We run mail-order warehouses where staff still push goods racks to the packing tables by hand. We want a driverless vehicle that goes under a rack, lifts it and carries it, and our own fitters will maintain it.

1. We need 100 a year, at about 25,000 euro each.
2. It carries 200 kg, rack included. Pickers load as they please, so the goods may sit anywhere on the tiers.
3. It must fit our racks: 800 wide, 1000 deep and 1530 mm high, entered along their depth. The legs are 720 mm apart inside, and the lowest tier's underside is 490 mm above the floor. Corner brackets reach 36 mm inward and down. Three 40 mm rails run lengthwise in that tier, flush with its underside, one central and one 190 mm to each side.
4. The rack's feet must clear the floor by at least 20 mm. Raising or lowering takes 6 s at most.
5. It travels at 1 m/s loaded, takes ramps of 4%, and works 8 hours on a charge.
6. It turns round with a rack in a 2.6 m aisle. Parking bays are 1.7 m long, and our service hoist lifts 200 kg.
7. Floors are scrubbed nightly, so nothing may be stuck or painted on them. Small drilled holes are allowed.
8. People share the aisles. It must meet ISO 3691-4 and protect them in both directions.
9. Staff must be able to push a dead vehicle out of the way.
10. A fitter with hand tools must change a drive wheel or the battery on site within 30 minutes, without opening any gearing.
11. The maker is a sheet-metal and welding shop with a few machine tools. Tooling money is about 10,000 euro for the whole product, and two people assemble each vehicle.

---

**What the rack and the ramps fix**

The body must pass between legs 720 apart, so I make it 650 wide, which leaves 35 mm a side. The deck's lifting pads stand at 480 when down, 10 below the rack. Another 40 mm of travel lifts the feet, so the stroke is 50.

The parts add up to about 170 kg against the 150 kg I budgeted, so I size everything for 370 kg loaded. Starting at 0.5 m/s² up 4%, with 2% rolling resistance, takes 370 x (0.5 + 9.81 x 0.06) = 403 N.

**A cabinet ahead, a deck behind**

A full-length deck with everything beneath it would be shorter. But the controls would then hide under the rack, and the battery would come out only after the deck. I put battery, switchgear and controls in a 425 mm cabinet that stays outside the rack, with an 839 mm deck behind it.

Two drive wheels steer by their speeds. One steered drive wheel would also turn tightly, but it needs a steering axis and must deliver the whole torque alone. The vehicle turns about the drive axle, and its farthest point is the nose bumper, 1146 mm away.

**Keeping the tyres loaded, empty and full**

Wheels pressed down by springs alone keep the same grip whatever the load. At a friction of 0.4, the 403 N needs 1007 N on the tyres. Springs that strong would leave the empty vehicle's four casters only 661 N of its 1668 N.

So each drive wheel shares a rocker with a rear caster, with the pivot between them. The pivots carry 92% of a centred payload. Going forward, the tyres take 142/252 of that, which adds 1804 x 0.563 / 2 = 508 N each. On top of an estimated 370 N from the empty vehicle, that gives about 880 N a tyre and 704 N of grip. Astern I estimate about 740 N a tyre, still 592 N of grip.

A small spring adds 106 N at the rocker's toe for the empty vehicle. The rocker swings 4 degrees each way; a 4% change of slope needs at most 2.3. The pivot is a 20 mm C45 pin in two greased bronze bushes. The tyre runs 56 mm outboard of the pivot, so the outer bush is loaded most, to about 2.6 MPa.

**Torque at the wheels**

403 N on two 150 mm wheels is 15 N m each. A 1.27 N m motor through a 20:1 hub reducer gives 23 N m at 90% efficiency. At 1 m/s the motor turns at 2546 rpm, under its rated 3000. The reducer's own bearings carry the wheel, so a tyre change opens no gearing.

The motor brakes give 2 x 1.3 x 20 / 0.075 = 693 N. That is 1.9 m/s² loaded, and a stop in about 0.27 m on the level. Going forward, the tyres' estimated grip exceeds that force by under 2%, and astern it falls about 100 N short, so stops both ways must also be measured on a damp floor, and the scanner fields set by the longest.

**Lifting level with one motor**

The rack's middle lies 160 mm behind the deck's. A single central screw would put 1962 x 0.16 = 314 N m into its guides. Four screws with four motors would need three more drives, and the deck would rack if one lagged. The price settles it: one 200 W motor turns four worm jacks through bevel gearboxes and six identical shafts.

The load is 200 kg plus a 27 kg deck, or 2.2 kN. The motor gives 2π x 0.64 x 20 / 0.004 x 0.16 = 3.2 kN, with all gearing taken at 16% efficiency. Speed is 3000 / 60 / 20 x 4 = 10 mm/s, so the stroke takes 5 s. The screws hold the load by themselves.

Each jack has one 20 mm guide rod. The jack's pilot and the rod's bush sit 56 apart in one milled aluminium bracket, cut in one set-up so that they stay parallel. Eight rubber mounts under the deck absorb the twist of the welded frames.

**A frame that lets the wheel out**

An 8 mm base plate of 1250 x 630 would weigh 49 kg. The main rails and cross tubes, about 6 m of 25.4 x 50.8 x 2.1 tube, weigh 14 kg. That keeps the vehicle within the hoist's limit.

Each side rail is cut away for 180 mm at the drive wheel and bridged by a second rail on top. With the deck up, the side skin is lowered just over 12 mm to clear the deck's skirt and comes off. With the frame on a toe jack, the wheel then slides out sideways. At full rocker swing the tyre still clears the bridge by 6 mm.

**Made without press tools**

At 100 a year and 10,000 euro of tooling, dies and castings are out. The frame is sawn S235 tube and laser-cut plate. The covers are folded sheet of 1.5 to 1.9 mm, the lift beams are 3 mm and the tail ledge is 4. Nearly all bends are square, with an inside radius equal to the thickness, and most edges stop 1 to 1.5 mm short of a neighbouring bend. The holes that join cabinet and lift to the frame are 3 to 3.5 mm larger than their screws.

The tyre is the only piece we mould. Polyurethane is cast round a turned aluminium ring with three grooves, which key it as well as the bond. That takes one small mould.

**Finding the way, and stopping**

With floor markings ruled out, a gyro and the wheel encoders hold the course, and a sensor bar corrects it over magnets sunk in the floor.

Each end has a laser scanner and a safety edge. One stop button sits at the nose, two at the tail and one on the lid at each side. All of these are on a safety relay. Speed astern is held to 0.3 m/s. Two safety switches prove the deck's height, which selects a narrow scanner field between the rack's legs or a wide one for travel with a rack.

A key switch releases the brakes from a small separate battery: 1.2 Ah at 1 A is about 70 minutes of pushing.

**Cables, building and repair**

Power runs down one side and signals down the other, through two bulkhead grommets. Leads to the rockers and the deck hang in free loops. Everything on the lid ends at one connector box with three plugs.

The order is: welded frame, bumpers and casters, drive units, sensors and drives, the lift as a bench-built unit, cabinet, switchgear and battery, skins, deck, lid. The 16 kg battery has two handles and lifts out once the lid, three leads and one strap are off.

**Check against the brief**

The model that follows doesn't yet have the latches, the ballast, the larger battery, the scanner field for slow turns or the stronger nose ledge called for below; all of them hold up its release.

- Price: not costed; parts and two people's assembly hours must be totalled against the 25,000 euro, and the tyre mould and any fixtures against the 10,000. Single-motor lift, tube frame and tool-free sheet work serve it.
- 200 kg payload: the drive and lift motors have the force for it; deck, rubber mounts and guides are to be load-tested.
- Goods anywhere: missed. I estimate that the front casters stay down to 3.5 m/s² with centred goods and 2.6 with all of them in the rear row, against 1.9 from the brakes; this is to be tested. With everything centred on the rack's rear half, the rack itself tips at about 1.1 m/s², so I forbid loading farther off centre than the rear row until latches on the deck hold the rack down by its rails and ballast holds the nose down. With those goods 250 mm behind the rack's middle, against the rear row's 130, the latched vehicle itself would tip at about 3.5 - 0.9 x 250 / 130 = 1.8 m/s²; its tipping with ballast, and with goods at any edge, must be worked out, and the hoist leaves 30 kg for ballast, latches and all other changes together.
- Rack fit: met, 35 mm a side at the legs and 25 at the brackets.
- Foot clearance: met on a level floor, 40 mm less the squeeze of the rubber. When backing up to a 4% ramp, pads 10 mm lower would leave about 15 mm under the rear feet and miss the 20. These leave 15 + 10 = 25 mm, less the squeeze, but only 10 mm to spare when entering a rack. Whether 20 mm remain with all goods at the rear is to be measured; if not, the stroke must grow, and 6 s at 10 mm/s allow up to 60 mm.
- Lift time: met, 5 s.
- 1 m/s and 4% ramps: met on torque. The nose bumper keeps about 14 mm at the foot of a ramp.
- 8 hours: 1536 Wh / 175 W = 8.8 h on an estimated draw without ballast, to be tested with it. A tenth in hand won't cover the battery's ageing, so a larger one has to be sized.
- Turning: the body fits, with a 2.29 m circle; whether the scanner fields also fit the aisle is to be tested. It leaves (2600 - 2292) / 2 = 154 mm ahead of the nose, less than the 270 mm of a stop from 1 m/s, so the relay first needs a shorter field for turning slowly.
- Length: met, 1542 mm. With a rack aboard it is 1686 mm, so a loaded vehicle has only 14 mm to spare in a bay. I must ask the buyer whether racks will park aboard; if so, parking that closely must be tested, and the nose shortened if it fails.
- Mass: about 170 kg by estimate, to be weighed.
- Floor: met, buried magnets only.
- ISO 3691-4: to be assessed.
- Pushing a dead vehicle: provided for; the effort is to be tested.
- Wheel and battery change: access is there; the time is to be tested.

Weak spots:

- The nose bumper is 58 mm deep and can't absorb a stop from 1 m/s, so the scanner must do that work.
- A loaded rack overhangs the tail by 144 mm and covers its edge and stop buttons. There the wide scanner field and the low speed protect people. The nose button alone would be out of reach from beside the rack, so the lid has a stop button at each side, 295 mm ahead of the rack.
- The tail ledge is meant to bear a step of 1000 N, to be tested. In 3 mm sheet that would give an estimated 190 MPa, and S235 yields at 235, so the ledge is 4 mm thick: 190 x 3/4 = 143 MPa at most.
- The nose ledge is not meant for standing on, and two labels on it say so. The same step on the front of its bumper gives 186 MPa even if the ledge's full width shares the load, and more near its brackets. The labels stay until ribs beneath and thicker brackets, still to be sized, carry that step.

design.py (build123d, millimetres) builds the pieces and their assembly, and ends with product, the parts list, where each made piece names the folder of its shop programs. Its other words: bodies: what moves as one, the first standing still; joins: how the copies of a body hold; joints: a tree, each at 0 in the pose drawn; stops: copies that meet at the end of a range; couples: gears, screws, belts and cables; rolls: how it runs on the floor; springs: their two ends; cables: drawn only; order: each copy with the way it comes from, and how far; show: about six seconds of the product at work; along: threaded on before the wire is fixed; carries: the load of its use; yearly: how many are made in a year; spec: the ratings, loads, sizes and flows of such a product; drives: what moves each axis; tools: tool points with their payload; tolerances: datums, sizes and fits that matter, by piece. Part 1 of 4:

FILE: design.py
"""Under-ride rack-lifting AGV: control cabinet in front, lifting deck behind, differential drive on two bogies.

x runs to the right as one faces the nose, y from the cabinet's front face to the tail, z up from the floor.
"""

from itertools import pairwise
from math import asin, cos, degrees, radians, sin, sqrt, tan

from build123d import *


# ---------------------------------------------------------------- stock
SKIN, PANEL, THICK, PLATE = 1.52, 1.9, 3.04, 7.94  # steel sheet and plate
TUBE, TUBE_H, WALL, TUBE_R = 25.4, 50.8, 2.1, 3  # welded steel tube
RELIEF = 1.5  # an edge stands this far back from a bend
CLEAR = {3: 3.4, 4: 4.5, 5: 5.5, 6: 6.6, 8: 9}  # clearance holes
PITCH = {3: 0.5, 4: 0.7, 5: 0.8, 6: 1, 8: 1.25, 10: 1.5}
CLINCH_HOLE = {4: 5.4, 5: 6.4, 6: 8.7}
RIVET_HOLE, RIVET_HEAD, RIVET_L, RIVET_PLAIN = 7, 8, 10, 3  # flush M5 rivet nut, in the tubes
STANDOFF_HOLE = {3: 4.2, 4: 7.1}
WELD_ROOM = 3  # between two weldments, and on the diameter of the holes that join them

# ---------------------------------------------------------------- body
WIDTH, LENGTH, GROUND = 650, 1270, 30
HALF = WIDTH / 2
CABINET_L, LID_Z, APRON_Z = 425, 450, 345
LID_UNDER = LID_Z - PANEL
RIM, APRON_LAP, APRON_FLANGE = 22, 11, 20  # flanges under the lid
LID_SCREWS = [(x, y) for x in (-312, 312) for y in (14, CABINET_L - 14)]
DECK_Y, DECK_TOP, MAT, SKIRT_Z, DECK_FRONT_Z = 850, 455, 3, 288, 360  # DECK_Y: midway between the jacks
DECK_GAP = 6  # behind the cabinet; too narrow for a finger
DECK_AHEAD, DECK_ASTERN = DECK_Y - CABINET_L - DECK_GAP, LENGTH - DECK_Y
PAN_UNDER = DECK_TOP - MAT - SKIN
PAN_SCREW_X, PAN_SCREW_Y = 305, DECK_ASTERN - 17
DECK_CROSS_Y = 200
# Two pads, each over a tube, lift the rack by its lengthwise rails. The deck's edges stay 25 lower, and clear the rack's corner brackets by 25 a side
DECK_PAD, DECK_PAD_Y = (480, 28, 25), (-DECK_CROSS_Y, PAN_SCREW_Y)

# ---------------------------------------------------------------- nose
LEDGE_Z, NOSE, NOSE_R = 65, 118, 650
NOSE_CENTRE = NOSE_R - NOSE
NOSE_ARC = 56  # a short flat lies between the rolled arc and each cheek's bend
LEDGE_EAR, LEDGE_BACK = 2 * SKIN + RELIEF - WELD_ROOM, 35
NOSE_BRACKET_X = (-270, -110, 110, 270)
LABEL, LABEL_AT = (120, 30, 0.3), [(-180, -35), (180, -35)]  # no step: the nose ledge can't bear a person
BUMPER_DEPTH, BUMPER_ARC = 58, 55
BUMPER_H = LEDGE_Z - GROUND
BUMPER_SCREW_Z, BUMPER_SCREW_ANGLES, BUMPER_GLAND = 46, (-24, -8, 8, 24), (9, 12)
BUMPER_RAIL, BUMPER_CAP = (6, 22), 10
CUP_R, CUP_Y, CUP_Z, CUP_TOP = 55, -60, 165, 272
CUP_SCREWS = [(x, z) for x in (-43, 43) for z in (200, 263)]
CORD_Y, CORD_Z, CORD_SLOT = -38, 232, 24
GUARD_Z, GUARD_H, GUARD_GAP, GUARD_BACK = 66, 62, 42, -2
GUARD_SCREW_Y, GUARD_SCREW_Z = (-12, -50), GUARD_Z + GUARD_H / 2
SCANNER_W, SCANNER_H, SCANNER_Y, SCANNER_BASE = 80, 95, -68, 39
SCANNER_SCREWS = [(x, SCANNER_Y + y) for x in (-26, 26) for y in (-18, 26)]
SCANNER_LEAD_Z = 88
MIRROR_Y = CUP_Y - 4
PENDANT_W, PENDANT_H, PENDANT_Y, GLAND_L, PENDANT_PLUG_L = 84, 96, -46, 6, 40

# ---------------------------------------------------------------- tail, with a scanner, a safety edge and two stop buttons for reversing
TAIL_Y, TAIL_LEDGE, TAIL_SHEET, TAIL_TONGUE, TAIL_MIRROR_Y = 1308, 45, 4, 33, 1268  # in 3 mm sheet, a person's step would bring the ledge near yielding
TAIL_BRACKET_X, TAIL_HORN, TAIL_KNEE, TAIL_THROAT = 58, (10, 20), 24, 6  # a bracket on each side of the scanner, and one inside each rail
TAIL_EDGE_L, TAIL_SCREW_X, TOW_X, TOW_HOLE = 590, (-240, -80, 80, 240), 260, 18
TAIL_STOPS, TAIL_NOTCH = [(-262, 208), (262, 208)], (104, 164)

# ---------------------------------------------------------------- controls
BIG_HOLE, SMALL_HOLE, ANTENNA_HOLE = 22.3, 16.2, 6.5  # IEC 60947-5-1 panel holes; SMA bulkhead jack
LAMPS = [(-297, 408), (297, 408)]  # x, z on the apron
SELECTORS = [(-241, 417), (-241, 389)]
STOP_BUTTON, PENDANT_SOCKET = (-190, 417), (199, 394)
ANTENNAS = [(-144 + 20 * k, 429) for k in range(3)]
LID_BUTTONS = [(-272, 40), (-215, 40), (215, 40)]  # x, y on the lid
LID_STOPS = [(-285, 215), (285, 215)]  # one at each side, in reach with a rack aboard
SCREEN_AT, SCREEN_BEZEL, SCREEN_CUT, SCREEN_DEPTH, SCREEN_SCREW = (4, 131), (216, 155), (192, 138), 30, 86
GAUGE_AT, GAUGE_BEZEL, GAUGE_CUT, GAUGE_DEPTH, GAUGE_SCREW = (40, 306), (88, 88), (76, 76), 24, 28
SCREEN_H, SCREEN_GLASS, SCREEN_VIEW, GAUGE_H, GAUGE_GLASS = 8, (208, 147), (158, 88), 6, (70, 70)
BEHIND = {"lamp": 38, "button": 28, "stop": 44, "selector": 30, "socket": 18, "antenna": 10, "isolator": 48, "charge": 30}  # depth behind the panel
CLAMP_W, CLAMP_REACH, GASKET, GASKET_SET = 30, 9, 3, 2  # each stirrup, screwed home, squeezes the foam under its bezel by a third
RECESS_AT, RECESS, RECESS_D = (192, 385), (190, 74), 22  # y, z on the +x wall; it keeps isolator, charge socket and brake release within the body
ISOLATOR_X, CHARGE_X, RELEASE_X = -57, 18, 66
ISOLATOR_HOLE, ISOLATOR_BOLTS, ISOLATOR_FLANGE = 45, 46, 4
STIFFENER, STIFFENER_Z = (30, 20), 290  # behind the front, just above the cup

# ---------------------------------------------------------------- frame
AXLE_Y, WHEEL_R, WHEEL_W, TRACK = 970, 75, 50, 520
PIVOT_Y, SPRING_Y, ROCKER_X = AXLE_Y + 110, AXLE_Y - 110, 200
PIVOT_X = ROCKER_X + PLATE / 2
CASTER_H, CASTER_R, CASTER_TRAIL, CASTER_TOP = 105, 37.5, 32, 4
FRONT_CASTER, REAR_CASTER = (240, 180), (PIVOT_X, PIVOT_Y + 110)  # on the frame; on the rockers
CASTERS = [(s * x, y) for x, y in (FRONT_CASTER, REAR_CASTER) for s in (-1, 1)]
CASTER_BOLTS = (80, 60)
CASTER_PLATE, CASTER_PLATE_OUT, CASTER_SHELF = (134, 150), 8, (104, 86)
FRAME_Z = CASTER_H + PLATE
FRAME_MID, FRAME_TOP = FRAME_Z + TUBE_H / 2, FRAME_Z + TUBE_H
FRAME_INSET = 9  # leaves 6 between the skins and the deck's skirt, and over 4 between the kick plates and the cabinet
FRAME_X, FRAME_Y0, FRAME_Y1 = HALF - FRAME_INSET, 5, LENGTH - FRAME_INSET
RAIL_X, CROSS_L = FRAME_X - TUBE / 2, 2 * (FRAME_X - TUBE)
WHEEL_GAP = 180  # each side rail steps over its drive wheel, which comes off sideways through the gap
RAIL_L, TAIL_RAIL_L, ARCH_MID = AXLE_Y - WHEEL_GAP / 2 - FRAME_Y0, FRAME_Y1 - AXLE_Y - WHEEL_GAP / 2, FRAME_TOP + TUBE_H / 2
CABINET_CROSS_Y, CENTRE_CROSS_Y = (110, 250), (540, SPRING_Y - 45, PIVOT_Y)
REAR_CROSS_Y, REAR_CROSS_Z, REAR_CROSS_L = FRAME_Y1 - TUBE / 2, FRAME_TOP + TUBE / 2, 2 * (FRAME_X - TUBE_R)  # on the rails, over the tail's scanner
FLOOR_SCREW_X, BRIDGE_SCREW_X, PLATE_SCREW_X, REAR_SCREW_X = 270, 25, 170, 250
FLOOR_WASHER = (15, 5.3, 2)  # DIN 7349 M5
SIDE_Y0, SIDE_Y1 = CABINET_L + 2, FRAME_Y1 + 1.5
SIDE_Y, SIDE_L, SIDE_SCREW_PITCH = (SIDE_Y0 + SIDE_Y1) / 2, SIDE_Y1 - SIDE_Y0, 380
SIDE_SCREWS = [k * SIDE_SCREW_PITCH for k in (-1, 0, 1)]
UPPER_L = 2 * (FRAME_Y1 - SIDE_Y)
SKIN_TOP, SKIN_FLANGE = 350, 12  # the deck's skirt overlaps the skins over the whole stroke, so no gap opens
KICK_PLATE, KICK_Y = (400, 100), 220
JACKING_PLATE, JACKING_Y, SHACKLE_HOLE, SHACKLE_Z = (40, 120), (470, 1150), 18, 70

# ---------------------------------------------------------------- drive units
# Each rocker is a bogie, with a drive wheel ahead of its pivot and a rear caster behind it, so the tyres take their share of any load:
# about 370 N each empty, and 880 N with 200 kg (740 N astern). The spring adds to that for the empty vehicle. Its swing follows a change of slope of 8%.
# The pivots are the frame's rear support, and lie 70 behind the rack's centre. With 200 kg the front casters stay down to 3.5 m/s2,
# and to 2.6 m/s2 with all goods in the rear row; the brakes give 1.9.
WHEEL_RATIO, MOTOR_RPM = 20, 3000
RING_D, HUB_D, RING_PCD, RING_SCREWS, RING_COUNTERBORE = 130, 96, 113, 8, (9.5, 8)
RING_EDGE, TYRE_EDGE, TYRE_KEY, TYRE_KEY_Z = 1, 5, (4, 1.5), (10, 23, 36)  # grooves in the ring, wide and deep, which the tyre fills
ROCKER_R, ROCKER_SWING = 60, 4
REDUCER_NECK, REDUCER_NECK_L, REDUCER_PCD, REDUCER_SCREWS = 82, 14, 98, 6
HUB_FACE = TRACK / 2 - WHEEL_W / 2 - ROCKER_X - PLATE  # from the reducer's seat to the ring's
SPRING_ARM = PIVOT_Y - SPRING_Y
BOSS_D, BOSS_L, PIVOT_R, TOE_H, ARM_H, ARM_END_H = 38, 70, 28, 40, 45, 20
PIN_D, RUNNING_FIT, PRESS_FIT = 20, 0.04, 0.06
BUSH_BORE, GREASE_GROOVE = PIN_D + 0.1, (21.5, 3)  # pressing in closes the bore by 0.03 to 0.05; the groove is packed with grease
BUSH_D, BUSH_L, BUSH_FLANGE, BUSH_FLANGE_L = 25, 34, 32, 4
LUG_W, LUG_GRIP, LUG_PLAY = 54, 30, 0.5
LUG_INNER = BOSS_L / 2 + BUSH_FLANGE_L + LUG_PLAY
CLIP_GROOVE, CLIP_GROOVE_W, CLIP_T, PIN_END = 19, 1.3, 1.2, 4  # DIN 471 20 x 1.2
CLIP_AT = LUG_INNER + PLATE + 0.5
SPRING_WIRE, SPRING_D, SPRING_COILS, SPRING_FREE = 3.2, 40, 7.5, 124
CUP_SIDE, CUP_H, CUP_POCKET, CUP_POCKET_H, CUP_HOLE = 50, 12, 41, 4, 16
SPRING_X, SPRING_Z = ROCKER_X + PLATE + CUP_SIDE / 2, WHEEL_R + CUP_H / 2 - CUP_POCKET_H
SPRING_FITTED = FRAME_TOP - SPRING_Z
SEAT_IN, SEAT_OUT, SEAT_FRONT, SEAT_BACK = 28, FRAME_X - TUBE - SPRING_X, 52, 28
BUFFER_D, BUFFER_BORE = 28, 9.4
DROOP_NUT_R, DROOP_NUT_H = 10.9, 10  # DIN 6923 M10
DROOP_Z = WHEEL_R - (SPRING_ARM + DROOP_NUT_R) * tan(radians(ROCKER_SWING)) - CUP_H / 2 / cos(radians(ROCKER_SWING))
BUFFER_L = FRAME_TOP - SPRING_Z - (SPRING_ARM + BUFFER_D / 2) * tan(radians(ROCKER_SWING))
MOTOR_SIDE, MOTOR_PILOT, MOTOR_PCD, MOTOR_FLANGE, MOTOR_SHAFT_L = 60, 50, 70, 8, 30  # 60 mm servo flange
DRIVE_MOTOR_L, LIFT_MOTOR_L = 140, 120
MOTOR_BOLTS = [(MOTOR_PCD / sqrt(8) * i, MOTOR_PCD / sqrt(8) * j) for i in (-1, 1) for j in (-1, 1)]

# ---------------------------------------------------------------- lift
# One motor turns all four jacks: a twin-output gearbox, a shaft to a mitre gearbox on each beam, and from there a shaft to each jack.
# Each jack guides its own top plate by one rod. The deck rests on rubber mounts, so a twist of the welded frames can't bind the rods.
STROKE, OVERTRAVEL, LIFT_RATIO, JACK_RATIO, JACK_LEAD = 50, 3, 4, 5, 4  # the steel stops lie OVERTRAVEL beyond each end of the stroke
JACK_X, JACK_SPAN = 220, 600
LIFT_Y = (DECK_Y - JACK_SPAN / 2, DECK_Y + JACK_SPAN / 2)
ROD_Y, ROD_L = 56, 190
MOUNT_D, MOUNT_H, MOUNT_STUD, MOUNT_THREAD, MOUNT_Y = 30, 20, 20, 9, 28
TOP_PLATE, TOP_PLATE_Y, SPINDLE_SCREW_X = (50, 114), -13, 13
TOP_PLATE_Z = PAN_UNDER - TUBE - MOUNT_H - PLATE
BEAM_Z = TOP_PLATE_Z - ROD_L + STROKE + OVERTRAVEL
UPPER_MID = BEAM_Z + TUBE / 2
SKIN_SCREWS = [*zip(SIDE_SCREWS, (FRAME_MID, ARCH_MID, FRAME_MID)), *((y, UPPER_MID) for y in SIDE_SCREWS)]
POST_L, ARCH_L = BEAM_Z - PLATE - FRAME_TOP, JACK_SPAN - TUBE_H
BEAM_L, BEAM_W, BEAM_H, BEAM_SCREW_X, BEAM_SCREW_Y = 570, 166, 35, 272, 55
BEAM_WINDOW, BEAM_WINDOW_X = (66, 120), 105
WASHER_T = 1.6  # ISO 7089 M8
PAD_IN, PAD_OUT, PAD_L = 14, 42, 140
BRACKET, BRACKET_Y, BRACKET_H, BRACKET_COUNTERBORE, CORNER, LEAD_IN = (80, 116), -18, 35, (14, 22), 8, 0.5
JACK, JACK_NECK, JACK_TUBE, JACK_BOLTS = (80, 72, 62), 11, 30, (56, 48)
PILOT_PLAY, SLIDE_IN = 0.2, 22  # jacks and mitre gearboxes slide along a slot into their couplings, and stop at its end
STATION_SCREWS, STATION_BOLTS = ([(s * JACK_BOLTS[0] / 2, k * s * JACK_BOLTS[1] / 2) for s in (-1, 1)] for k in (1, -1))  # jack to bracket; both to the beam
WORM_Y, WORM_Z = 25, 31
JACK_Z = THICK + BRACKET_H  # above the underside of the beam's web
JACK_HEAD_Z = TOP_PLATE_Z - BEAM_Z - JACK_Z
GEARBOX, GEARBOX_BOLTS, GEARBOX_NOSE, SPIGOT = 64, 44, 60, (25, 2)
MITRE_Y = JACK_SPAN / 2 - WORM_Y
SPINE_TOP, SPINE_W, SPINE_L = 84, 132, 2 * (MITRE_Y + 45)
SPINE_SCREWS = [(x, WORM_Y + y) for x in (-55, 55) for y in (-30, 30)]  # on each beam
COUPLING_D, COUPLING_L, COUPLING_HUB, SPIDER_HOLE, SHAFT_SHORT = 30, 40, 14, 10, 0.5  # size 14 jaw coupling; jaws and spider take the 12 between its hubs
SHAFT_D, SHAFT_FIT, STUB_L = 14, 0.02, 22
SHAFT_GAP = COUPLING_L - 2 * (COUPLING_HUB - SHAFT_SHORT)  # each shaft ends inside its hub, short of the spider
SHAFT_X0, SHAFT_X1 = GEARBOX / 2 + STUB_L + SHAFT_GAP, JACK_X - JACK[0] / 2 - STUB_L - SHAFT_GAP
SHAFT_L, MITRE_NECK = SHAFT_X1 - SHAFT_X0, MITRE_Y - SHAFT_X1 - SHAFT_GAP - STUB_L
KEY_W, KEY_L, KEY_DEPTH, KEY_FROM_END, KEY_FIT = 5, 12, 3, 7.5, 0.03  # DIN 6885 A 5 x 5, in a P9 keyway
COLLAR_NECK, COLLAR_D, COLLAR_L, COLLAR_RIM, COLLAR_COUNTERBORE = 28, 40, 28, 6, (14, 16)
SWITCH_GAP, SWITCH_L, SWITCH_HOLE, SWITCH_SLOT, SWITCH_X = 1.5, 45, 12.5, 22.5, 178
SWITCH_LEAD, SWITCH_PAST = 2, 1  # a switch trips when the rim is SWITCH_LEAD short of its axis, with the deck SWITCH_PAST beyond its stroke
RIM_Z = TOP_PLATE_Z - ROD_L - COLLAR_L - BEAM_Z
SWITCH_Z = [RIM_Z - SWITCH_PAST - SWITCH_LEAD, RIM_Z + COLLAR_RIM + STROKE + SWITCH_PAST + SWITCH_LEAD]
FIELD_SWITCH_Z = [RIM_Z + COLLAR_RIM / 2 + z for z in (0, STROKE)]  # two safety switches face a front collar's rim with the deck down and up
SWITCH_SCREWS = [(25 - SWITCH_X, y - ROD_Y) for y in (-10, 10)]
DECK_TUBE_L, DECK_END_L, DECK_CROSS_L = 2 * PAN_SCREW_Y - TUBE, 636, 2 * JACK_X - TUBE_H
RACK_SENSOR_Y, TAB_Z, TAB_SIDE = 166, 430, 40

# ---------------------------------------------------------------- electrics
FLOOR_TOP, FLOOR_RIM = FRAME_TOP + SKIN, 20
BATTERY, BATTERY_Y, STRAP_W, STRAP_SCREW_X = (360, 180, 190), 150, 40, 204
HANDLE, HANDLE_BAR, HANDLE_Y = (136, 46), 12, 58
STRAP_PAD, STRAP_PAD_X, STRAP_GAP = (50, 36, 6), 150, 4  # the foam is squeezed by a third
STRAP_H = BATTERY[2] + STRAP_GAP
TRAY_L, TRAY_RIM = 440, 25
GROMMET_HOLE, SCANNER_LEAD_HOLE, GROMMET_WALL = 40, 20, 3
BULKHEAD_GROMMETS = [(-262, 196), (262, 196)]  # x, z: signals, power
HARNESS_TAB = (52, 48)  # width, and from the grommet down to its foot
FLOOR_GROMMET, SPEAKER_AT, SPEAKER_SCREW = (-60, 31), (-115, 285), 36
VENTS = [(x, 196) for x in range(-180, 181, 20)]
BACKPLATE, BACKPLATE_Z, BACKPLATE_STANDOFF = (580, 215), 330, 20
BACKPLATE_Y = CABINET_L - BACKPLATE_STANDOFF - PANEL  # its front face
BACKPLATE_SCREWS = [(x, z) for x in (-278, 278) for z in (-96, 96)]
DIN_X, DIN_Z, DIN_L, DIN_H, DIN_SCREW_X = 55, 10, 310, 7.5, 140  # EN 60715 rail 35 x 7.5
CONTACTORS, CONTACTOR_SCREW = [(248, 48), (248, -48)], 34
RESISTOR_AT, RESISTOR_SCREW = (178, 82), 32
CHARGE_RELAY_AT, CHARGE_RELAY_SCREW = (88, -80), 28
BOARD, BOARD_T, BOARD_CORNER, BOARD_AT, BOARD_STANDOFF = (160, 100), 1.6, 3, (-190, 15), 10
BOARD_HOLES = [(x, y) for x in (-75, 0, 75) for y in (-45, 45)]
BOARD_PLUGS = {"lamp 1": (-62, 38), "selector 1": (-48, 38), "selector 2": (-34, 38), "start": (-18, 38), "pause": (18, 38), "lamp 2": (36, 38),
               "pendant": (56, 38), "sensors": (-52, -38), "sounder": (-20, -38), "can": (24, -38), "supply": (60, -38)}
BRIDGE_W, BRIDGE_H = 90, 18
BRIDGE_Y, BRIDGE_SPAN = sum(CENTRE_CROSS_Y[:2]) / 2, CENTRE_CROSS_Y[1] - CENTRE_CROSS_Y[0]
GYRO_Y, GYRO_SCREW = CENTRE_CROSS_Y[1] - 50, 28
MAGNET_BAR, MAGNET_BAR_Y, SPACER_X, SPACER_L, SPACER_STUD = (200, 30, 28), 575, 22, 100, 8
DRIVE_PLATE_W = 396
DRIVE_PLATE_Y, DRIVE_PLATE_SPAN = sum(CENTRE_CROSS_Y[1:]) / 2, CENTRE_CROSS_Y[2] - CENTRE_CROSS_Y[1]
SERVO_X, SERVO_Y, SERVO_SCREW = (-141, -47, 47, 141), AXLE_Y - 35, 66  # three drives and the brake chopper
BOX_X, BOX_Y, BOX_SCREW = (130, 0, -130), AXLE_Y + 70, 52  # bus block, brake block, sensor box
FOOT_T, PLUG_H, POST_H, SPEAKER_H = 3, 8, 10, 32
BATTERY_POSTS = [(150, -55), (150, 55), (-110, 55)]  # plus, minus, management port
DIN_UNITS = {  # x on the plate; width, height, depth
    "Terminal strip": (-72, (50, 90, 60)),
    "Navigation computer": (-16, (55, 110, 100)),
    "Safety relay": (38, (45, 100, 105)),
    "Buffer battery": (82, (35, 110, 100)),
    "Converter": (126, (40, 110, 100)),
    "Fuse block": (180, (54, 80, 60)),
}
SERVO = (80, 118, 34)
SERVO_PLUGS = {"motor": (-20, -45, 16), "encoder": (20, -45, 14), "supply": (0, 45, 16), "bus in": (-25, 15, 10), "bus out": (25, 15, 10),
               "STO in": (-25, -15, 10), "STO out": (25, -15, 10), "ready in": (-28, 45, 10), "ready out": (28, 45, 10),
               "lower limit": (0, -12, 10), "upper limit": (0, 12, 10)}
BUS, BUS_PLUGS = (44, 88, 24), [(x, y, 12) for x in (-10, 10) for y in (-30, 0, 30)]
SMALL_BOX, SMALL_BOX_PLUGS = (30, 88, 18), [(0, y, 12) for y in (-33, -11, 11, 33)]
CONTACTOR, CONTACTOR_PLUGS = (50, 52, 58), [(0, -14, 14), (0, 14, 14)]
RESISTOR, RESISTOR_PLUGS = (28, 50, 16), [(0, -18, 6), (0, 18, 6)]
CHARGE_RELAY, CHARGE_RELAY_PLUGS = (36, 42, 34), [(-6, -11, 12), (-6, 11, 12), (10, -6, 8), (10, 11, 8)]  # battery, socket, coil, mirror contact
GYRO = (44, 40, 24)
LID_UNIT, LID_UNIT_AT, STUD_L, STUD_FLANGE = (60, 88, 22), [(-150, 130), (-215, 270)], 8, (5.5, 0.8)  # the radio and the lid's connector hang on weld studs
LID_PLUGS = [(0, -22, 16), (0, 0, 16), (0, 22, 16)]  # safety, data, signals

# ---------------------------------------------------------------- the load
PROFILE, RACK_W, RACK_D, RACK_H, RACK_Y0, RACK_FOOT = 40, 800, 1000, 1530, 510, 70
TIERS = [530 + 267 * k for k in range(4)]
RACK_RAIL_X = (-190, 0, 190)
RACK_GAP = TIERS[0] - PROFILE - DECK_TOP - DECK_PAD[2]
GUSSET, GUSSET_W, GUSSET_WALL, RACK_CAP, CAP_PEG = 36, 34, 4, 4, (6.8, 10)
CARTON, CARD = (505, 380, 205), 4
CARTONS = [(40, 745, 0), (35, 1140, 0), (10, 745, 1), (0, 1140, 1), (8, 745, 2), (-10, 1140, 2), (-62, 745, 3), (-75, 1140, 3)]  # x, y, tier

UP, DOWN, RIGHT, LEFT, BACK, FRONT = (0, 0, 1), (0, 0, -1), (1, 0, 0), (-1, 0, 0), (0, 1, 0), (0, -1, 0)
SIDES = (-1, 1)
ON_BASE = (Align.CENTER, Align.CENTER, Align.MIN)


# ================================================================ drawing aids
def facing(point, way=UP):
    """A place whose z points along way."""
    return Plane(point, z_dir=way).location


def grid(across, along):
    return [(i * across / 2, j * along / 2) for i in SIDES for j in SIDES]


def circle_of(d, count, start=0):
    turns = [radians(start + 360 * k / count) for k in range(count)]
    return [(d / 2 * cos(a), d / 2 * sin(a)) for a in turns]


def holes(d, points, depth, way=UP):
    """Holes along way that reach depth to either side of each point."""
    with Locations(*[facing(p, way) for p in points]):
        Hole(d / 2, depth)


def rivet_holes(points, way):
    """Through the near wall of a tube, whose face looks along way."""
    with Locations(*[facing(p, way) for p in points]):
        CounterSinkHole(RIVET_HOLE / 2, RIVET_HEAD / 2, TUBE / 2, 90)


def block(x, y, z, mode=Mode.ADD):
    """A box between two values on each axis."""
    with Locations((min(x), min(y), min(z))):
        Box(*(max(v) - min(v) for v in (x, y, z)), align=Align.MIN, mode=mode)


def post(d, point, length, way=UP, mode=Mode.ADD):
    with Locations(facing(point, way)):
        Cylinder(d / 2, length, align=ON_BASE, mode=mode)


def outline(plane, *corners):
    with BuildSketch(plane) as sketch:
        with BuildLine():
            Polyline(*corners, close=True)
        make_face()
    return sketch.sketch


def turned(*corners):
    """Half section (radius, z) of a piece that is revolved about z."""
    return outline(Plane.XZ, *corners)


def rounded(width, depth, radius, z=0, at=(0, 0)):
    with BuildSketch(Plane.XY.offset(z)) as sketch:
        with Locations(at):
            RectangleRounded(width, depth, radius)
    return sketch.sketch


def folded(plane, t, *corners):
    """Section of a sheet t thick that lies to the left of the corners; its bends are square, with an inside radius of t."""
    face = [Vector(*c) for c in corners]
    ways = [(b - a).normalized() for a, b in pairwise(face)]
    lefts = [Vector(-w.Y, w.X) * t for w in ways]
    back = [p + step for p, step in zip(face, [lefts[0], *(a + b for a, b in pairwise(lefts)), lefts[-1]])]
    with BuildSketch(plane) as sketch:
        with BuildLine():
            Polyline(*face, *reversed(back), close=True)
        make_face()
        for k, (a, b) in enumerate(pairwise(ways), 1):
            outside, inside = (face[k], back[k]) if a.cross(b).Z > 0 else (back[k], face[k])
            fillet(sketch.vertices().sort_by_distance(inside)[0], t)
            fillet(sketch.vertices().sort_by_distance(outside)[0], 2 * t)
    return sketch.sketch


def tube_section(plane, width, height):
    with BuildSketch(plane) as sketch:
        RectangleRounded(width, height, TUBE_R)
        RectangleRounded(width - 2 * WALL, height - 2 * WALL, TUBE_R - WALL, mode=Mode.SUBTRACT)
    return sketch.sketch


def nose_plan(inset, back, z=0):
    """The nose seen from above: an arc between the body's two sides."""
    side, end = HALF - inset, on_nose(NOSE_ARC / 2, NOSE_R - inset, 0)[0]
    cheek = end.Y + (side - end.X) * tan(radians(NOSE_ARC / 2))
    with BuildSketch(Plane.XY.offset(z)) as sketch:
        with BuildLine():
            Polyline((end.X, end.Y), (side, cheek), (side, back), (-side, back), (-side, cheek), (-end.X, end.Y))
            ThreePointArc((-end.X, end.Y), (0, inset - NOSE), (end.X, end.Y))
        make_face()
        fillet([v for v in sketch.vertices() if abs(v.Y - cheek) < 0.01], 2 * THICK - inset)
    return sketch.sketch


def cup_plan(radius, back, z=0):
    """The U of the joystick cup and the scanner guards."""
    with BuildSketch(Plane.XY.offset(z)) as sketch:
        with BuildLine():
            Polyline((-radius, CUP_Y), (-radius, back), (radius, back), (radius, CUP_Y))
            ThreePointArc((radius, CUP_Y), (0, CUP_Y - radius), (-radius, CUP_Y))
        make_face()
    return sketch.sketch


def on_nose(angle, radius, z):
    """A point on the nose's arc, and the way out from it."""
    way = Vector(sin(radians(angle)), -cos(radians(angle)), 0)
    return Vector(0, NOSE_CENTRE, z) + way * radius, way


# ================================================================ frame
def make_lower_rail():
    with BuildPart() as rail:
        extrude(tube_section(Plane.XZ, TUBE, TUBE_H), -RAIL_L)
        rivet_holes([(TUBE / 2, SIDE_Y + SIDE_SCREWS[0] - FRAME_Y0, 0)], RIGHT)
    return rail.part


def make_tail_rail():
    with BuildPart() as rail:
        extrude(tube_section(Plane.XZ, TUBE, TUBE_H), TAIL_RAIL_L)
        rivet_holes([(TUBE / 2, SIDE_Y + SIDE_SCREWS[2] - FRAME_Y1, 0)], RIGHT)
    return rail.part


def make_arch_rail():
    """Lies on the lower rail and the tail rail, from post to post."""
    with BuildPart() as rail:
        extrude(tube_section(Plane.XZ, TUBE, TUBE_H), ARCH_L / 2, both=True)
        rivet_holes([(TUBE / 2, SIDE_Y - DECK_Y, 0)], RIGHT)
    return rail.part


def make_upper_rail():
    with BuildPart() as rail:
        extrude(tube_section(Plane.XZ, TUBE, TUBE), UPPER_L / 2, both=True)
        rivet_holes([(TUBE / 2, y, 0) for y in SIDE_SCREWS], RIGHT)
    return rail.part


def make_cabinet_cross_tube():
    with BuildPart() as tube:
        extrude(tube_section(Plane.YZ, TUBE, TUBE_H), CROSS_L / 2, both=True)
        rivet_holes([(s * FLOOR_SCREW_X, 0, TUBE_H / 2) for s in SIDES], UP)
    return tube.part


def make_centre_cross_tube():
    with BuildPart() as tube:
        extrude(tube_section(Plane.YZ, TUBE, TUBE_H), CROSS_L / 2, both=True)
        rivet_holes([(s * x, 0, TUBE_H / 2) for s in SIDES for x in (BRIDGE_SCREW_X, PLATE_SCREW_X)], UP)
    return tube.part


def make_rear_cross_tube():
    with BuildPart() as tube:
        extrude(tube_section(Plane.YZ, TUBE, TUBE), REAR_CROSS_L / 2, both=True)
        rivet_holes([(s * REAR_SCREW_X, TUBE / 2, 0) for s in SIDES], BACK)
    return tube.part


def make_upper_cross_tube():
    with BuildPart() as tube:
        extrude(tube_section(Plane.YZ, TUBE, TUBE), CROSS_L / 2, both=True)
        rivet_holes([(s * REAR_SCREW_X, TUBE / 2, 0) for s in SIDES], BACK)
    return tube.part


def make_post():
    with BuildPart() as tube:
        extrude(tube_section(Plane.XY, TUBE, TUBE_H), POST_L)
    return tube.part


def make_tail_bracket():
    """A knee from the rear cross tube down and back under the ledge, which bears a person's step; the origin is at the ledge's outer corner."""
    (horn_w, horn_h), tube, seat = TAIL_HORN, REAR_CROSS_Y - TUBE / 2 - TAIL_Y, FRAME_TOP - LEDGE_Z
    front, back = tube - horn_w, -TAIL_LEDGE - TAIL_THROAT
    with BuildPart() as bracket:
        with BuildSketch() as shape:
            Polygon((front, -BUMPER_H), (-TAIL_SHEET, -BUMPER_H), (-TAIL_SHEET, -TAIL_SHEET), (back, -TAIL_SHEET), (back, seat), (tube, seat), (tube, seat + horn_h), (front, seat + horn_h), align=None)
            chamfer(shape.vertices().sort_by_distance((front, -BUMPER_H, 0))[0], TAIL_KNEE)
            chamfer(shape.vertices().sort_by_distance((0, 0, 0))[0], TAIL_SHEET + RELIEF)  # clears the ledge's bend
            fillet(shape.vertices().sort_by_distance((back, -TAIL_SHEET, 0))[0], TAIL_THROAT)
        extrude(amount=PLATE)
    return bracket.part


def make_tail_ledge():
    """Carries the tail's scanner and safety edge, and has two holes for a tow strap; the origin is at its outer corner."""
    side, scanner = FRAME_X - 1, TAIL_MIRROR_Y + MIRROR_Y - TAIL_Y
    with BuildPart() as ledge:
        extrude(folded(Plane.YZ, TAIL_SHEET, (0, -BUMPER_H), (0, 0), (-TAIL_LEDGE, 0)), side, both=True)
        extrude(rounded(SCANNER_W, 2 * TAIL_TONGUE, 4, at=(0, -TAIL_LEDGE)), -TAIL_SHEET)
        holes(CLEAR[5], [(x, scanner - y, 0) for x, y in SCANNER_SCREWS], 2 * THICK)
        holes(TOW_HOLE, [(s * TOW_X, -TAIL_LEDGE / 2, 0) for s in SIDES], 2 * THICK)
        holes(CLEAR[6], [(x, 0, BUMPER_SCREW_Z - LEDGE_Z) for x in TAIL_SCREW_X], 2 * THICK, BACK)
        holes(BUMPER_GLAND[0] + 2, [(0, 0, BUMPER_SCREW_Z - LEDGE_Z)], 2 * THICK, BACK)
    return ledge.part


def make_jacking_plate():
    """Reaches down to the skins' lower edge, for a toe jack, a stand or a sling's shackle; the origin is at its foot."""
    with BuildPart() as plate:
        extrude(rounded(*JACKING_PLATE, 6, at=(0, JACKING_PLATE[1] / 2)), PLATE)
        with Locations((0, SHACKLE_Z - GROUND)):
            Hole(SHACKLE_HOLE / 2)
    return plate.part


def make_caster_plate():
    with BuildPart() as plate:
        extrude(rounded(*CASTER_PLATE, 6, at=(CASTER_PLATE_OUT, 0)), PLATE)
        with GridLocations(*CASTER_BOLTS, 2, 2):
            Hole(8 / 2)
    return plate.part


def make_lift_pad():
    with BuildPart() as pad:
        extrude(rounded(PAD_IN + PAD_OUT, PAD_L, 6, at=((PAD_OUT - PAD_IN) / 2, 0)), PLATE)
        with GridLocations(0, 2 * BEAM_SCREW_Y, 1, 2):
            Hole(8 / 2)
    return pad.part


def make_spring_seat():
    with BuildPart() as seat:
        extrude(rounded(SEAT_IN + SEAT_OUT, SEAT_FRONT + SEAT_BACK, 6, at=((SEAT_OUT - SEAT_IN) / 2, (SEAT_BACK - SEAT_FRONT) / 2)), PLATE)
        Hole(10 / 2)
    return seat.part


def make_pivot_lug():
    """A saddle on the cross tube; the pivot is at the origin."""
    seat = FRAME_Z - WHEEL_R
    with BuildPart() as lug:
        with BuildSketch():
            Circle(LUG_W / 2)
            Rectangle(LUG_W, seat + LUG_GRIP, align=(Align.CENTER, Align.MIN))
            with Locations((0, seat)):
                Rectangle(TUBE + 0.4, LUG_GRIP, align=(Align.CENTER, Align.MIN), mode=Mode.SUBTRACT)
        extrude(amount=PLATE)
        Hole(PIN_D / 2)
    return lug.part


def make_kick_plate():
    """Backs the cabinet's side where it hangs below the rail."""
    with BuildPart() as plate:
        extrude(rounded(*KICK_PLATE, 6), THICK)
    return plate.part


def make_harness_tab():
    width, drop = HARNESS_TAB
    with BuildPart() as tab:
        with BuildSketch():
            Circle(width / 2)
            Rectangle(width, drop, align=(Align.CENTER, Align.MAX))
        extrude(amount=THICK)
        Hole(GROMMET_HOLE / 2)
    return tab.part


def make_nose_bracket():
    """Reaches from the first cross tube down to the ledge; the origin is on the ledge, at the cabinet's front."""
    tube = CABINET_CROSS_Y[0] - TUBE / 2
    with BuildPart() as bracket:
        corners = [(FRAME_Y0, 0), (LEDGE_BACK, 0), (tube, FRAME_Z + TUBE_R - LEDGE_Z), (tube, FRAME_TOP - TUBE_R - LEDGE_Z), (FRAME_Y0, 35)]
        extrude(outline(Plane.XY, *corners), THICK, UP)
    return bracket.part


# ================================================================ nose
def make_nose_ledge():
    with BuildPart() as ledge:
        extrude(nose_plan(0, LEDGE_EAR), THICK, UP)
        block((-FRAME_X, FRAME_X), (LEDGE_EAR, LEDGE_BACK), (0, THICK))
        with Locations(*SCANNER_SCREWS):
            Hole(CLEAR[5] / 2)
    return ledge.part


def make_nose_strip():
    height = LEDGE_Z - THICK - GROUND
    with BuildPart() as strip:
        extrude(nose_plan(0, LEDGE_EAR), height, UP)
        extrude(nose_plan(THICK, LEDGE_BACK), height, UP, mode=Mode.SUBTRACT)
        for angle, d in [*((a, CLEAR[6]) for a in BUMPER_SCREW_ANGLES), (0, BUMPER_GLAND[0] + 2)]:
            point, way = on_nose(angle, NOSE_R, BUMPER_SCREW_Z - GROUND)
            holes(d, [point], 2 * THICK, way)
    return strip.part


def make_cup_wall():
    height = CUP_TOP - CUP_Z
    with BuildPart() as wall:
        extrude(cup_plan(CUP_R, 0), height, UP)
        extrude(cup_plan(CUP_R - PANEL, 0), height, UP, mode=Mode.SUBTRACT)
        with BuildSketch(Plane.YZ):  # the cord leaves here
            SlotCenterPoint((CORD_Y, height), (CORD_Y, CORD_Z - CUP_Z), CORD_SLOT)
        extrude(amount=CUP_R, mode=Mode.SUBTRACT)
    return wall.part


def make_cup_base():
    inner = CUP_R - PANEL - 0.1
    with BuildPart() as base:
        extrude(folded(Plane.YZ, PANEL, (CUP_Y, 0), (0, 0), (0, CUP_TOP - CUP_Z)), inner, both=True)
        extrude(cup_plan(inner, CUP_Y / 2), PANEL, UP)
        fillet(base.edges().filter_by(Axis.Y).group_by(Axis.Z)[-1], 8)
        holes(CLINCH_HOLE[4], [(x, 0, z - CUP_Z) for x, z in CUP_SCREWS], 2 * PANEL, BACK)
    return base.part


def make_scanner_guard():
    """Left and right are one piece, turned over."""
    end = degrees(asin(GUARD_GAP / 2 / CUP_R))
    with BuildPart() as guard:
        extrude(cup_plan(CUP_R, GUARD_BACK), GUARD_H / 2, both=True)
        extrude(cup_plan(CUP_R - PANEL, GUARD_BACK), GUARD_H / 2, both=True, mode=Mode.SUBTRACT)
        far = (WIDTH * sin(radians(end)), CUP_Y - WIDTH * cos(radians(end)))
        extrude(outline(Plane.XY, (0, CUP_Y), far, (far[0], 0), (0, 0)), GUARD_H, both=True, mode=Mode.INTERSECT)
        holes(CLEAR[4], [(CUP_R, y, 0) for y in GUARD_SCREW_Y], 2 * PANEL, RIGHT)
    return guard.part


def make_scanner_bracket():
    side, top = CUP_R - PANEL, GUARD_Z + GUARD_H - 2 - LEDGE_Z
    with BuildPart() as bracket:
        section = folded(Plane.XZ.offset(2 - GUARD_BACK), PANEL, (-side, top), (-side, 0), (side, 0), (side, top))
        extrude(section, GUARD_BACK - CUP_Y - 4)
        extrude(rounded(72, 66, 10, at=(0, SCANNER_Y + 4)), PANEL)
        with Locations(*SCANNER_SCREWS):
            Hole(CLEAR[5] / 2)
        holes(CLINCH_HOLE[4], [(s * side, y, GUARD_SCREW_Z - LEDGE_Z) for s in SIDES for y in GUARD_SCREW_Y], 2 * PANEL, RIGHT)
    return bracket.part


# ================================================================ cabinet
def make_cabinet_shell():
    """Front and both sides in one fold; z = 0 is the top of its flanges, under the lid."""
    back = 2 * SKIN + RELIEF
    with BuildPart() as shell:
        plan = folded(Plane.XY.offset(-back), SKIN, (-HALF, CABINET_L), (-HALF, 0), (HALF, 0), (HALF, CABINET_L))
        extrude(plan, LID_UNDER - back - LEDGE_Z - WELD_ROOM, DOWN)
        for s in SIDES:
            corners = [(s * HALF, GROUND - LID_UNDER), (s * HALF, 0), (s * (HALF - RIM), 0)][::s]
            extrude(folded(Plane.XZ.offset(-back), SKIN, *corners), CABINET_L - back, BACK)
        with BuildSketch(Plane.XZ):  # open behind the lid's apron
            RectangleRounded(WIDTH - 24, 2 * (LID_UNDER - APRON_Z - APRON_LAP), 6)
        extrude(amount=SKIN, both=True, mode=Mode.SUBTRACT)
        holes(CLINCH_HOLE[4], [(x, y, 0) for x, y in LID_SCREWS], 2 * SKIN)
        holes(CLEAR[4], [(x, 0, z - LID_UNDER) for x, z in CUP_SCREWS], 2 * SKIN, BACK)
        holes(SCANNER_LEAD_HOLE, [(0, 0, SCANNER_LEAD_Z - LID_UNDER)], 2 * SKIN, BACK)
        with BuildSketch(Plane.YZ.offset(HALF)), Locations((RECESS_AT[0], RECESS_AT[1] - LID_UNDER)):
            RectangleRounded(RECESS[0] - 2, RECESS[1] - 2, 3)
        extrude(amount=-SKIN, mode=Mode.SUBTRACT)
    return shell.part


def make_switch_recess():
    """z = 0 is the face that the isolator sits on."""
    (x, y), top, corner = (size / 2 + SKIN for size in RECESS), RECESS_D - SKIN, 2 * SKIN + 1
    with BuildPart() as tray:
        extrude(folded(Plane.XZ, SKIN, (-x, top), (-x, -SKIN), (x, -SKIN), (x, top)), y - corner, both=True)
        extrude(folded(Plane.YZ, SKIN, (-y, top), (-y, -SKIN), (y, -SKIN), (y, top)), x - corner, both=True)
        with Locations((ISOLATOR_X, 0)):
            Hole(ISOLATOR_HOLE / 2)
            with GridLocations(ISOLATOR_BOLTS, ISOLATOR_BOLTS, 2, 2):
                Hole(CLINCH_HOLE[4] / 2)
        with Locations((CHARGE_X, 0)):
            Hole(BIG_HOLE / 2)
        with Locations((RELEASE_X, 0)):
            Hole(SMALL_HOLE / 2)
    return tray.part


def make_front_stiffener():
    side, depth = STIFFENER[0] / 2, STIFFENER[1]
    with BuildPart() as channel:
        extrude(folded(Plane.YZ, SKIN, (-side, depth), (-side, 0), (side, 0), (side, depth)), HALF - 3 * SKIN, both=True)
    return channel.part


def make_cabinet_floor():
    side = HALF - SKIN
    with BuildPart() as floor:
        section = folded(Plane.XZ.offset(-2 * SKIN), SKIN, (-side, FLOOR_RIM), (-side, 0), (side, 0), (side, FLOOR_RIM))
        extrude(section, CABINET_L - 3 * SKIN, BACK)
        block((2 * RIM - side, side - 2 * RIM), (SKIN, 2 * SKIN), (0, SKIN))
        with Locations(*[(s * FLOOR_SCREW_X, y) for s in SIDES for y in CABINET_CROSS_Y]):
            Hole((CLEAR[5] + WELD_ROOM) / 2)
        with Locations(*[(s * STRAP_SCREW_X, BATTERY_Y) for s in SIDES]):
            Hole(CLINCH_HOLE[6] / 2)
        with Locations(FLOOR_GROMMET):
            Hole(GROMMET_HOLE / 2)
        with Locations(SPEAKER_AT):
            with GridLocations(2 * SPEAKER_SCREW, 0, 2, 1):
                Hole(CLEAR[4] / 2)
            with GridLocations(10, 10, 4, 4):
                Hole(6 / 2)
    return floor.part


def make_bulkhead():
    """The cabinet's rear wall; the origin is on its outer face, at the frame's top."""
    height = LID_UNDER - FRAME_TOP
    with BuildPart() as wall:
        extrude(folded(Plane.YZ, SKIN, (0, 0), (0, height), (-18, height)), HALF - RIM - 2, both=True)
        block((SKIN - HALF, HALF - SKIN), (-SKIN, 0), (0, height - 2 * SKIN - RELIEF))
        holes(GROMMET_HOLE, [(x, 0, z - FRAME_TOP) for x, z in BULKHEAD_GROMMETS], 2 * SKIN, BACK)
        holes(STANDOFF_HOLE[4], [(x, 0, BACKPLATE_Z + z - FRAME_TOP) for x, z in BACKPLATE_SCREWS], 2 * SKIN, BACK)
        with BuildSketch(Plane.XZ):
            with Locations(*[(x, z - FRAME_TOP) for x, z in VENTS]):
                SlotOverall(36, 6, rotation=90)
        extrude(amount=SKIN, mode=Mode.SUBTRACT)
    return wall.part


def make_lid():
    """A flat plate; z = 0 is its upper face."""
    with BuildPart() as lid:
        extrude(rounded(WIDTH, CABINET_L + PANEL, 1, at=(0, (CABINET_L - PANEL) / 2)), -PANEL)
        for at, size in ((SCREEN_AT, SCREEN_CUT), (GAUGE_AT, GAUGE_CUT)):
            extrude(rounded(*size, 1, at=at), -PANEL, mode=Mode.SUBTRACT)
        holes(BIG_HOLE, [(x, y, 0) for x, y in (*LID_BUTTONS, *LID_STOPS)], 2 * PANEL)
        holes(CLEAR[5], [(x, y, 0) for x, y in LID_SCREWS], 2 * PANEL)  # a size up, for the welded cabinet
    return lid.part


def make_apron():
    """Carries the front controls, and meets the lid in a seam along its front edge; z = 0 is under the lid."""
    side, foot = HALF - RIM - WELD_ROOM, APRON_Z - LID_UNDER
    with BuildPart() as apron:
        extrude(folded(Plane.YZ, PANEL, (APRON_FLANGE, 0), (-PANEL, 0), (-PANEL, foot)), side, both=True)
        block((-HALF, HALF), (-PANEL, 0), (foot, -2 * PANEL - RELIEF))
        for s in SIDES:  # a relief slit parts each end from the bend
            block((s * (side + PANEL), s * HALF), (-PANEL, 0), (foot, 0))
        for d, spots in ((BIG_HOLE, [*LAMPS, STOP_BUTTON]), (SMALL_HOLE, [*SELECTORS, PENDANT_SOCKET]), (ANTENNA_HOLE, ANTENNAS)):
            holes(d, [(x, 0, z - LID_UNDER) for x, z in spots], 2 * PANEL, BACK)
    return apron.part


def panel_clamp(cut, depth, screw):
    """A stirrup behind a panel instrument, whose legs bear on the lid."""
    side = cut[0] / 2 + CLAMP_REACH
    with BuildPart() as clamp:
        extrude(folded(Plane.XZ, PANEL, (-side, depth), (-side, 0), (side, 0), (side, depth)), CLAMP_W / 2, both=True)
        with GridLocations(2 * screw, 0, 2, 1):
            Hole(CLEAR[4] / 2)
    return clamp.part


def make_screen_clamp():
    return panel_clamp(SCREEN_CUT, SCREEN_DEPTH, SCREEN_SCREW)


def make_gauge_clamp():
    return panel_clamp(GAUGE_CUT, GAUGE_DEPTH, GAUGE_SCREW)


def bezel_gasket(bezel, cut):
    with BuildPart() as gasket:
        extrude(rounded(bezel[0] - 2, bezel[1] - 2, 3), GASKET)
        extrude(rounded(*cut, 1), GASKET, mode=Mode.SUBTRACT)
    return gasket.part


def make_screen_gasket():
    return bezel_gasket(SCREEN_BEZEL, SCREEN_CUT)


def make_gauge_gasket():
    return bezel_gasket(GAUGE_BEZEL, GAUGE_CUT)


def make_battery_tray():
    side = BATTERY[1] / 2 + 2 * SKIN
    with BuildPart() as tray:
        extrude(folded(Plane.YZ, SKIN, (-side, TRAY_RIM), (-side, 0), (side, 0), (side, TRAY_RIM)), TRAY_L / 2, both=True)
        with GridLocations(2 * STRAP_SCREW_X, 0, 2, 1):
            Hole(CLEAR[6] / 2)
    return tray.part


def make_battery_strap():
    side, foot, top = BATTERY[0] / 2 + 2, TRAY_L / 2, STRAP_H
    with BuildPart() as strap:
        extrude(folded(Plane.XZ, PANEL, (-foot, 0), (-side, 0), (-side, top), (side, top), (side, 0), (foot, 0)), STRAP_W / 2, both=True)
        with GridLocations(2 * STRAP_SCREW_X, 0, 2, 1):
            Hole(CLEAR[6] / 2)
    return strap.part


def make_strap_pad():
    with BuildPart() as pad:
        extrude(rounded(*STRAP_PAD[:2], 3), STRAP_PAD[2])
    return pad.part

def make_electrical_plate():
    """z = 0 is its back, and y points up in the cabinet."""
    with BuildPart() as plate:
        extrude(rounded(*BACKPLATE, 6), PANEL)
        with Locations(*BACKPLATE_SCREWS):
            Hole(CLEAR[5] / 2)
        with Locations((DIN_X, DIN_Z)), GridLocations(2 * DIN_SCREW_X, 0, 2, 1):
            Hole(CLINCH_HOLE[4] / 2)
        with Locations(*CONTACTORS), GridLocations(0, 2 * CONTACTOR_SCREW, 1, 2):
            Hole(CLINCH_HOLE[4] / 2)
        with Locations(RESISTOR_AT), GridLocations(2 * RESISTOR_SCREW, 0, 2, 1):
            Hole(CLINCH_HOLE[4] / 2)
        with Locations(CHARGE_RELAY_AT), GridLocations(2 * CHARGE_RELAY_SCREW, 0, 2, 1):
            Hole(CLINCH_HOLE[4] / 2)
        with Locations(BOARD_AT), Locations(*BOARD_HOLES):
            Hole(STANDOFF_HOLE[3] / 2)
    return plate.part


def make_io_board():
    with BuildPart() as board:
        extrude(rounded(*BOARD, BOARD_CORNER), BOARD_T)
        with Locations(*BOARD_HOLES):
            Hole(3.2 / 2)
    return board.part


def make_sensor_bridge():
    side = BRIDGE_W / 2
    with BuildPart() as bridge:
        extrude(folded(Plane.XZ, THICK, (-side, BRIDGE_H), (-side, 0), (side, 0), (side, BRIDGE_H)), (BRIDGE_SPAN + TUBE) / 2, both=True)
        with GridLocations(2 * BRIDGE_SCREW_X, BRIDGE_SPAN, 2, 2):
            Hole(CLEAR[6] / 2)
        with Locations((0, GYRO_Y - BRIDGE_Y)), GridLocations(0, 2 * GYRO_SCREW, 1, 2):
            Hole(CLINCH_HOLE[4] / 2)
        with Locations((0, MAGNET_BAR_Y - BRIDGE_Y)), GridLocations(2 * SPACER_X, 0, 2, 1):
            Hole(CLEAR[5] / 2)
    return bridge.part


def make_drive_plate():
    with BuildPart() as plate:
        extrude(rounded(DRIVE_PLATE_W, DRIVE_PLATE_SPAN + TUBE, 6), PANEL)
        extrude(rounded(BRIDGE_W + 6, TUBE + 6, 3, at=(0, -DRIVE_PLATE_SPAN / 2)), PANEL, mode=Mode.SUBTRACT)
        with GridLocations(2 * PLATE_SCREW_X, DRIVE_PLATE_SPAN, 2, 2):
            Hole(CLEAR[6] / 2)
        with Locations(*[(x, SERVO_Y - DRIVE_PLATE_Y) for x in SERVO_X]), GridLocations(0, 2 * SERVO_SCREW, 1, 2):
            Hole(CLINCH_HOLE[4] / 2)
        with Locations(*[(x, BOX_Y - DRIVE_PLATE_Y) for x in BOX_X]), GridLocations(2 * BOX_SCREW, 0, 2, 1):
            Hole(CLINCH_HOLE[4] / 2)
    return plate.part


# ================================================================ skins and deck
def make_side_skin():
    """A flange above and below keeps it straight; x = 0 is the frame's face."""
    lip = SKIN - SKIN_FLANGE
    with BuildPart() as skin:
        extrude(folded(Plane.XZ, SKIN, (lip, GROUND), (SKIN, GROUND), (SKIN, SKIN_TOP), (lip, SKIN_TOP)), SIDE_L / 2, both=True)
        holes(CLEAR[6], [(0, y, z) for y, z in SKIN_SCREWS], 2 * SKIN, RIGHT)
    return skin.part


def make_rear_cover():
    foot = LEDGE_Z + WELD_ROOM
    with BuildPart() as cover:
        extrude(folded(Plane.YZ, SKIN, (SKIN, foot), (SKIN, SKIN_TOP), (SKIN - SKIN_FLANGE, SKIN_TOP)), FRAME_X - SKIN_FLANGE, both=True)
        block((0.5 - FRAME_X, FRAME_X - 0.5), (0, SKIN), (foot, SKIN_TOP - 2 * SKIN - RELIEF))
        with BuildSketch(Plane.XZ):  # for the scanner
            RectangleRounded(TAIL_NOTCH[0], 2 * TAIL_NOTCH[1], 6)
        extrude(amount=2 * SKIN, both=True, mode=Mode.SUBTRACT)
        holes(CLEAR[6], [(s * REAR_SCREW_X, 0, z) for s in SIDES for z in (REAR_CROSS_Z, UPPER_MID)], 2 * SKIN, BACK)
        holes(BIG_HOLE, [(x, 0, z) for x, z in TAIL_STOPS], 2 * SKIN, BACK)
    return cover.part


def make_deck_pan():
    """z = 0 is its upper face."""
    top, corner = DECK_TOP - MAT, 2 * SKIN + 1
    skirt, front = SKIRT_Z - top, DECK_FRONT_Z - top
    with BuildPart() as pan:
        across = folded(Plane.XZ.offset(DECK_AHEAD - corner), SKIN, (HALF, skirt), (HALF, 0), (-HALF, 0), (-HALF, skirt))
        extrude(across, DECK_AHEAD + DECK_ASTERN - 2 * corner, BACK)
        extrude(folded(Plane.YZ, SKIN, (DECK_ASTERN, skirt), (DECK_ASTERN, 0), (-DECK_AHEAD, 0), (-DECK_AHEAD, front)), HALF - corner, both=True)
        for s in SIDES:  # the skirts run on and close the corners, which are TIG welded; the seams are left off
            block((s * HALF, s * (HALF - SKIN)), (-DECK_AHEAD, DECK_ASTERN), (skirt, -corner))
        holes(CLEAR[6], [(x, y, 0) for x, y in grid(2 * PAN_SCREW_X, 2 * PAN_SCREW_Y)], 2 * SKIN)
        holes(16, [(0, s * RACK_SENSOR_Y, 0) for s in SIDES], 2 * SKIN)
    return pan.part


def make_deck_mat():
    with BuildPart() as mat:
        extrude(rounded(WIDTH - 4, DECK_AHEAD + DECK_ASTERN - 4, 4, at=(0, (DECK_ASTERN - DECK_AHEAD) / 2)), MAT)
        with GridLocations(2 * PAN_SCREW_X, 2 * PAN_SCREW_Y, 2, 2):
            Hole(14 / 2)
        with GridLocations(0, 2 * RACK_SENSOR_Y, 1, 2):
            Hole(16 / 2)
    return mat.part


def make_deck_pad():
    with BuildPart() as pad:
        extrude(rounded(*DECK_PAD[:2], 6), DECK_PAD[2])
    return pad.part


def make_deck_long_tube():
    """Lies flat on the rubber mounts. Underneath: holes for the deck screws. Above: the way in for screw and key."""
    with BuildPart() as tube:
        extrude(tube_section(Plane.XZ, TUBE_H, TUBE), DECK_TUBE_L / 2, both=True)
        for d, wall in ((10, -1), (16, 1)):
            holes(d, [(0, s * JACK_SPAN / 2 + k * MOUNT_Y, wall * TUBE / 2) for s in SIDES for k in SIDES], TUBE / 2)
    return tube.part


def make_deck_end_tube():
    with BuildPart() as tube:
        extrude(tube_section(Plane.YZ, TUBE, TUBE), DECK_END_L / 2, both=True)
        rivet_holes([(s * PAN_SCREW_X, 0, TUBE / 2) for s in SIDES], UP)
    return tube.part


def make_deck_cross_tube():
    with BuildPart() as tube:
        extrude(tube_section(Plane.YZ, TUBE, TUBE), DECK_CROSS_L / 2, both=True)
    return tube.part


def make_sensor_tab():
    reach = DECK_CROSS_Y - TUBE / 2 - RACK_SENSOR_Y
    with BuildPart() as tab:
        with BuildSketch():
            Circle(TAB_SIDE / 2)
            Rectangle(reach, TAB_SIDE, align=(Align.MIN, Align.CENTER))
        extrude(amount=THICK)
        Hole(SWITCH_HOLE / 2)
    return tab.part


# ================================================================ drive units
def make_rocker_plate():
    """The axle is at the origin, the spring's toe on -x, the pivot and the arm for the rear caster on +x."""
    pivot, toe = PIVOT_Y - AXLE_Y, AXLE_Y - SPRING_Y + CUP_SIDE / 2 + 5
    shelf, near, far = FRAME_Z - WHEEL_R, *(REAR_CASTER[1] - AXLE_Y + s * CASTER_SHELF[1] / 2 for s in SIDES)
    lean = asin((ROCKER_R - PIVOT_R) / pivot)
    big, small = Vector(sin(lean), cos(lean)) * ROCKER_R, Vector(pivot, 0) + Vector(sin(lean), cos(lean)) * PIVOT_R
    with BuildPart() as plate:
        with BuildSketch() as shape:
            Circle(ROCKER_R)
            Polygon((big.X, -big.Y), (small.X, -small.Y), (small.X + PIVOT_R, -small.Y), (near - 8, shelf), (far, shelf), (far, shelf + ARM_END_H),
                    (near - 24, shelf + ARM_H), (small.X + PIVOT_R / 2, small.Y), (small.X, small.Y), (big.X, big.Y), align=None)
            Rectangle(toe, TOE_H, align=(Align.MAX, Align.CENTER))
            fillet([v for v in shape.vertices() if v.X < 0 and abs(abs(v.Y) - TOE_H / 2) < 0.01], 8)
            fillet([v for v in shape.vertices() if pivot < v.X < near], 12)
        extrude(amount=PLATE)
        Hole((REDUCER_NECK + 0.4) / 2)
        with PolarLocations(REDUCER_PCD / 2, REDUCER_SCREWS):
            Hole(CLEAR[6] / 2)
        with Locations((pivot, 0)):
            Hole((BOSS_D + 0.4) / 2)
    return plate.part


def make_caster_shelf():
    with BuildPart() as shelf:
        extrude(rounded(*CASTER_SHELF, 6), PLATE)
        with GridLocations(*CASTER_BOLTS, 2, 2):
            Hole(8 / 2)
    return shelf.part


def make_rocker_boss():
    with BuildPart() as boss:
        Cylinder(BOSS_D / 2, BOSS_L)
        Hole(BUSH_D / 2)
        chamfer(boss.edges().filter_by(GeomType.CIRCLE), 0.5)
    return boss.part


def make_spring_cup():
    with BuildPart() as cup:
        Box(CUP_SIDE, CUP_SIDE, CUP_H)
        with Locations((0, 0, CUP_H / 2)):
            CounterBoreHole(CUP_HOLE / 2, CUP_POCKET / 2, CUP_POCKET_H)
    return cup.part


def make_bush():
    """Flanged, for the rocker pivots and the guide rods; z = 0 is under the flange."""
    bore, seat, flange = BUSH_BORE / 2, (BUSH_D + PRESS_FIT) / 2, BUSH_FLANGE / 2
    with BuildPart() as bush:
        revolve(turned((bore, -BUSH_L), (seat, -BUSH_L), (seat, 0), (flange, 0), (flange, BUSH_FLANGE_L), (bore, BUSH_FLANGE_L)), Axis.Z)
        ends = bush.edges().filter_by(GeomType.CIRCLE).group_by(Axis.Z)
        chamfer(ends[0] + ends[-1], 0.5)
        post(GREASE_GROOVE[0], (0, 0, -BUSH_L / 2), GREASE_GROOVE[1], mode=Mode.SUBTRACT)
    return bush.part
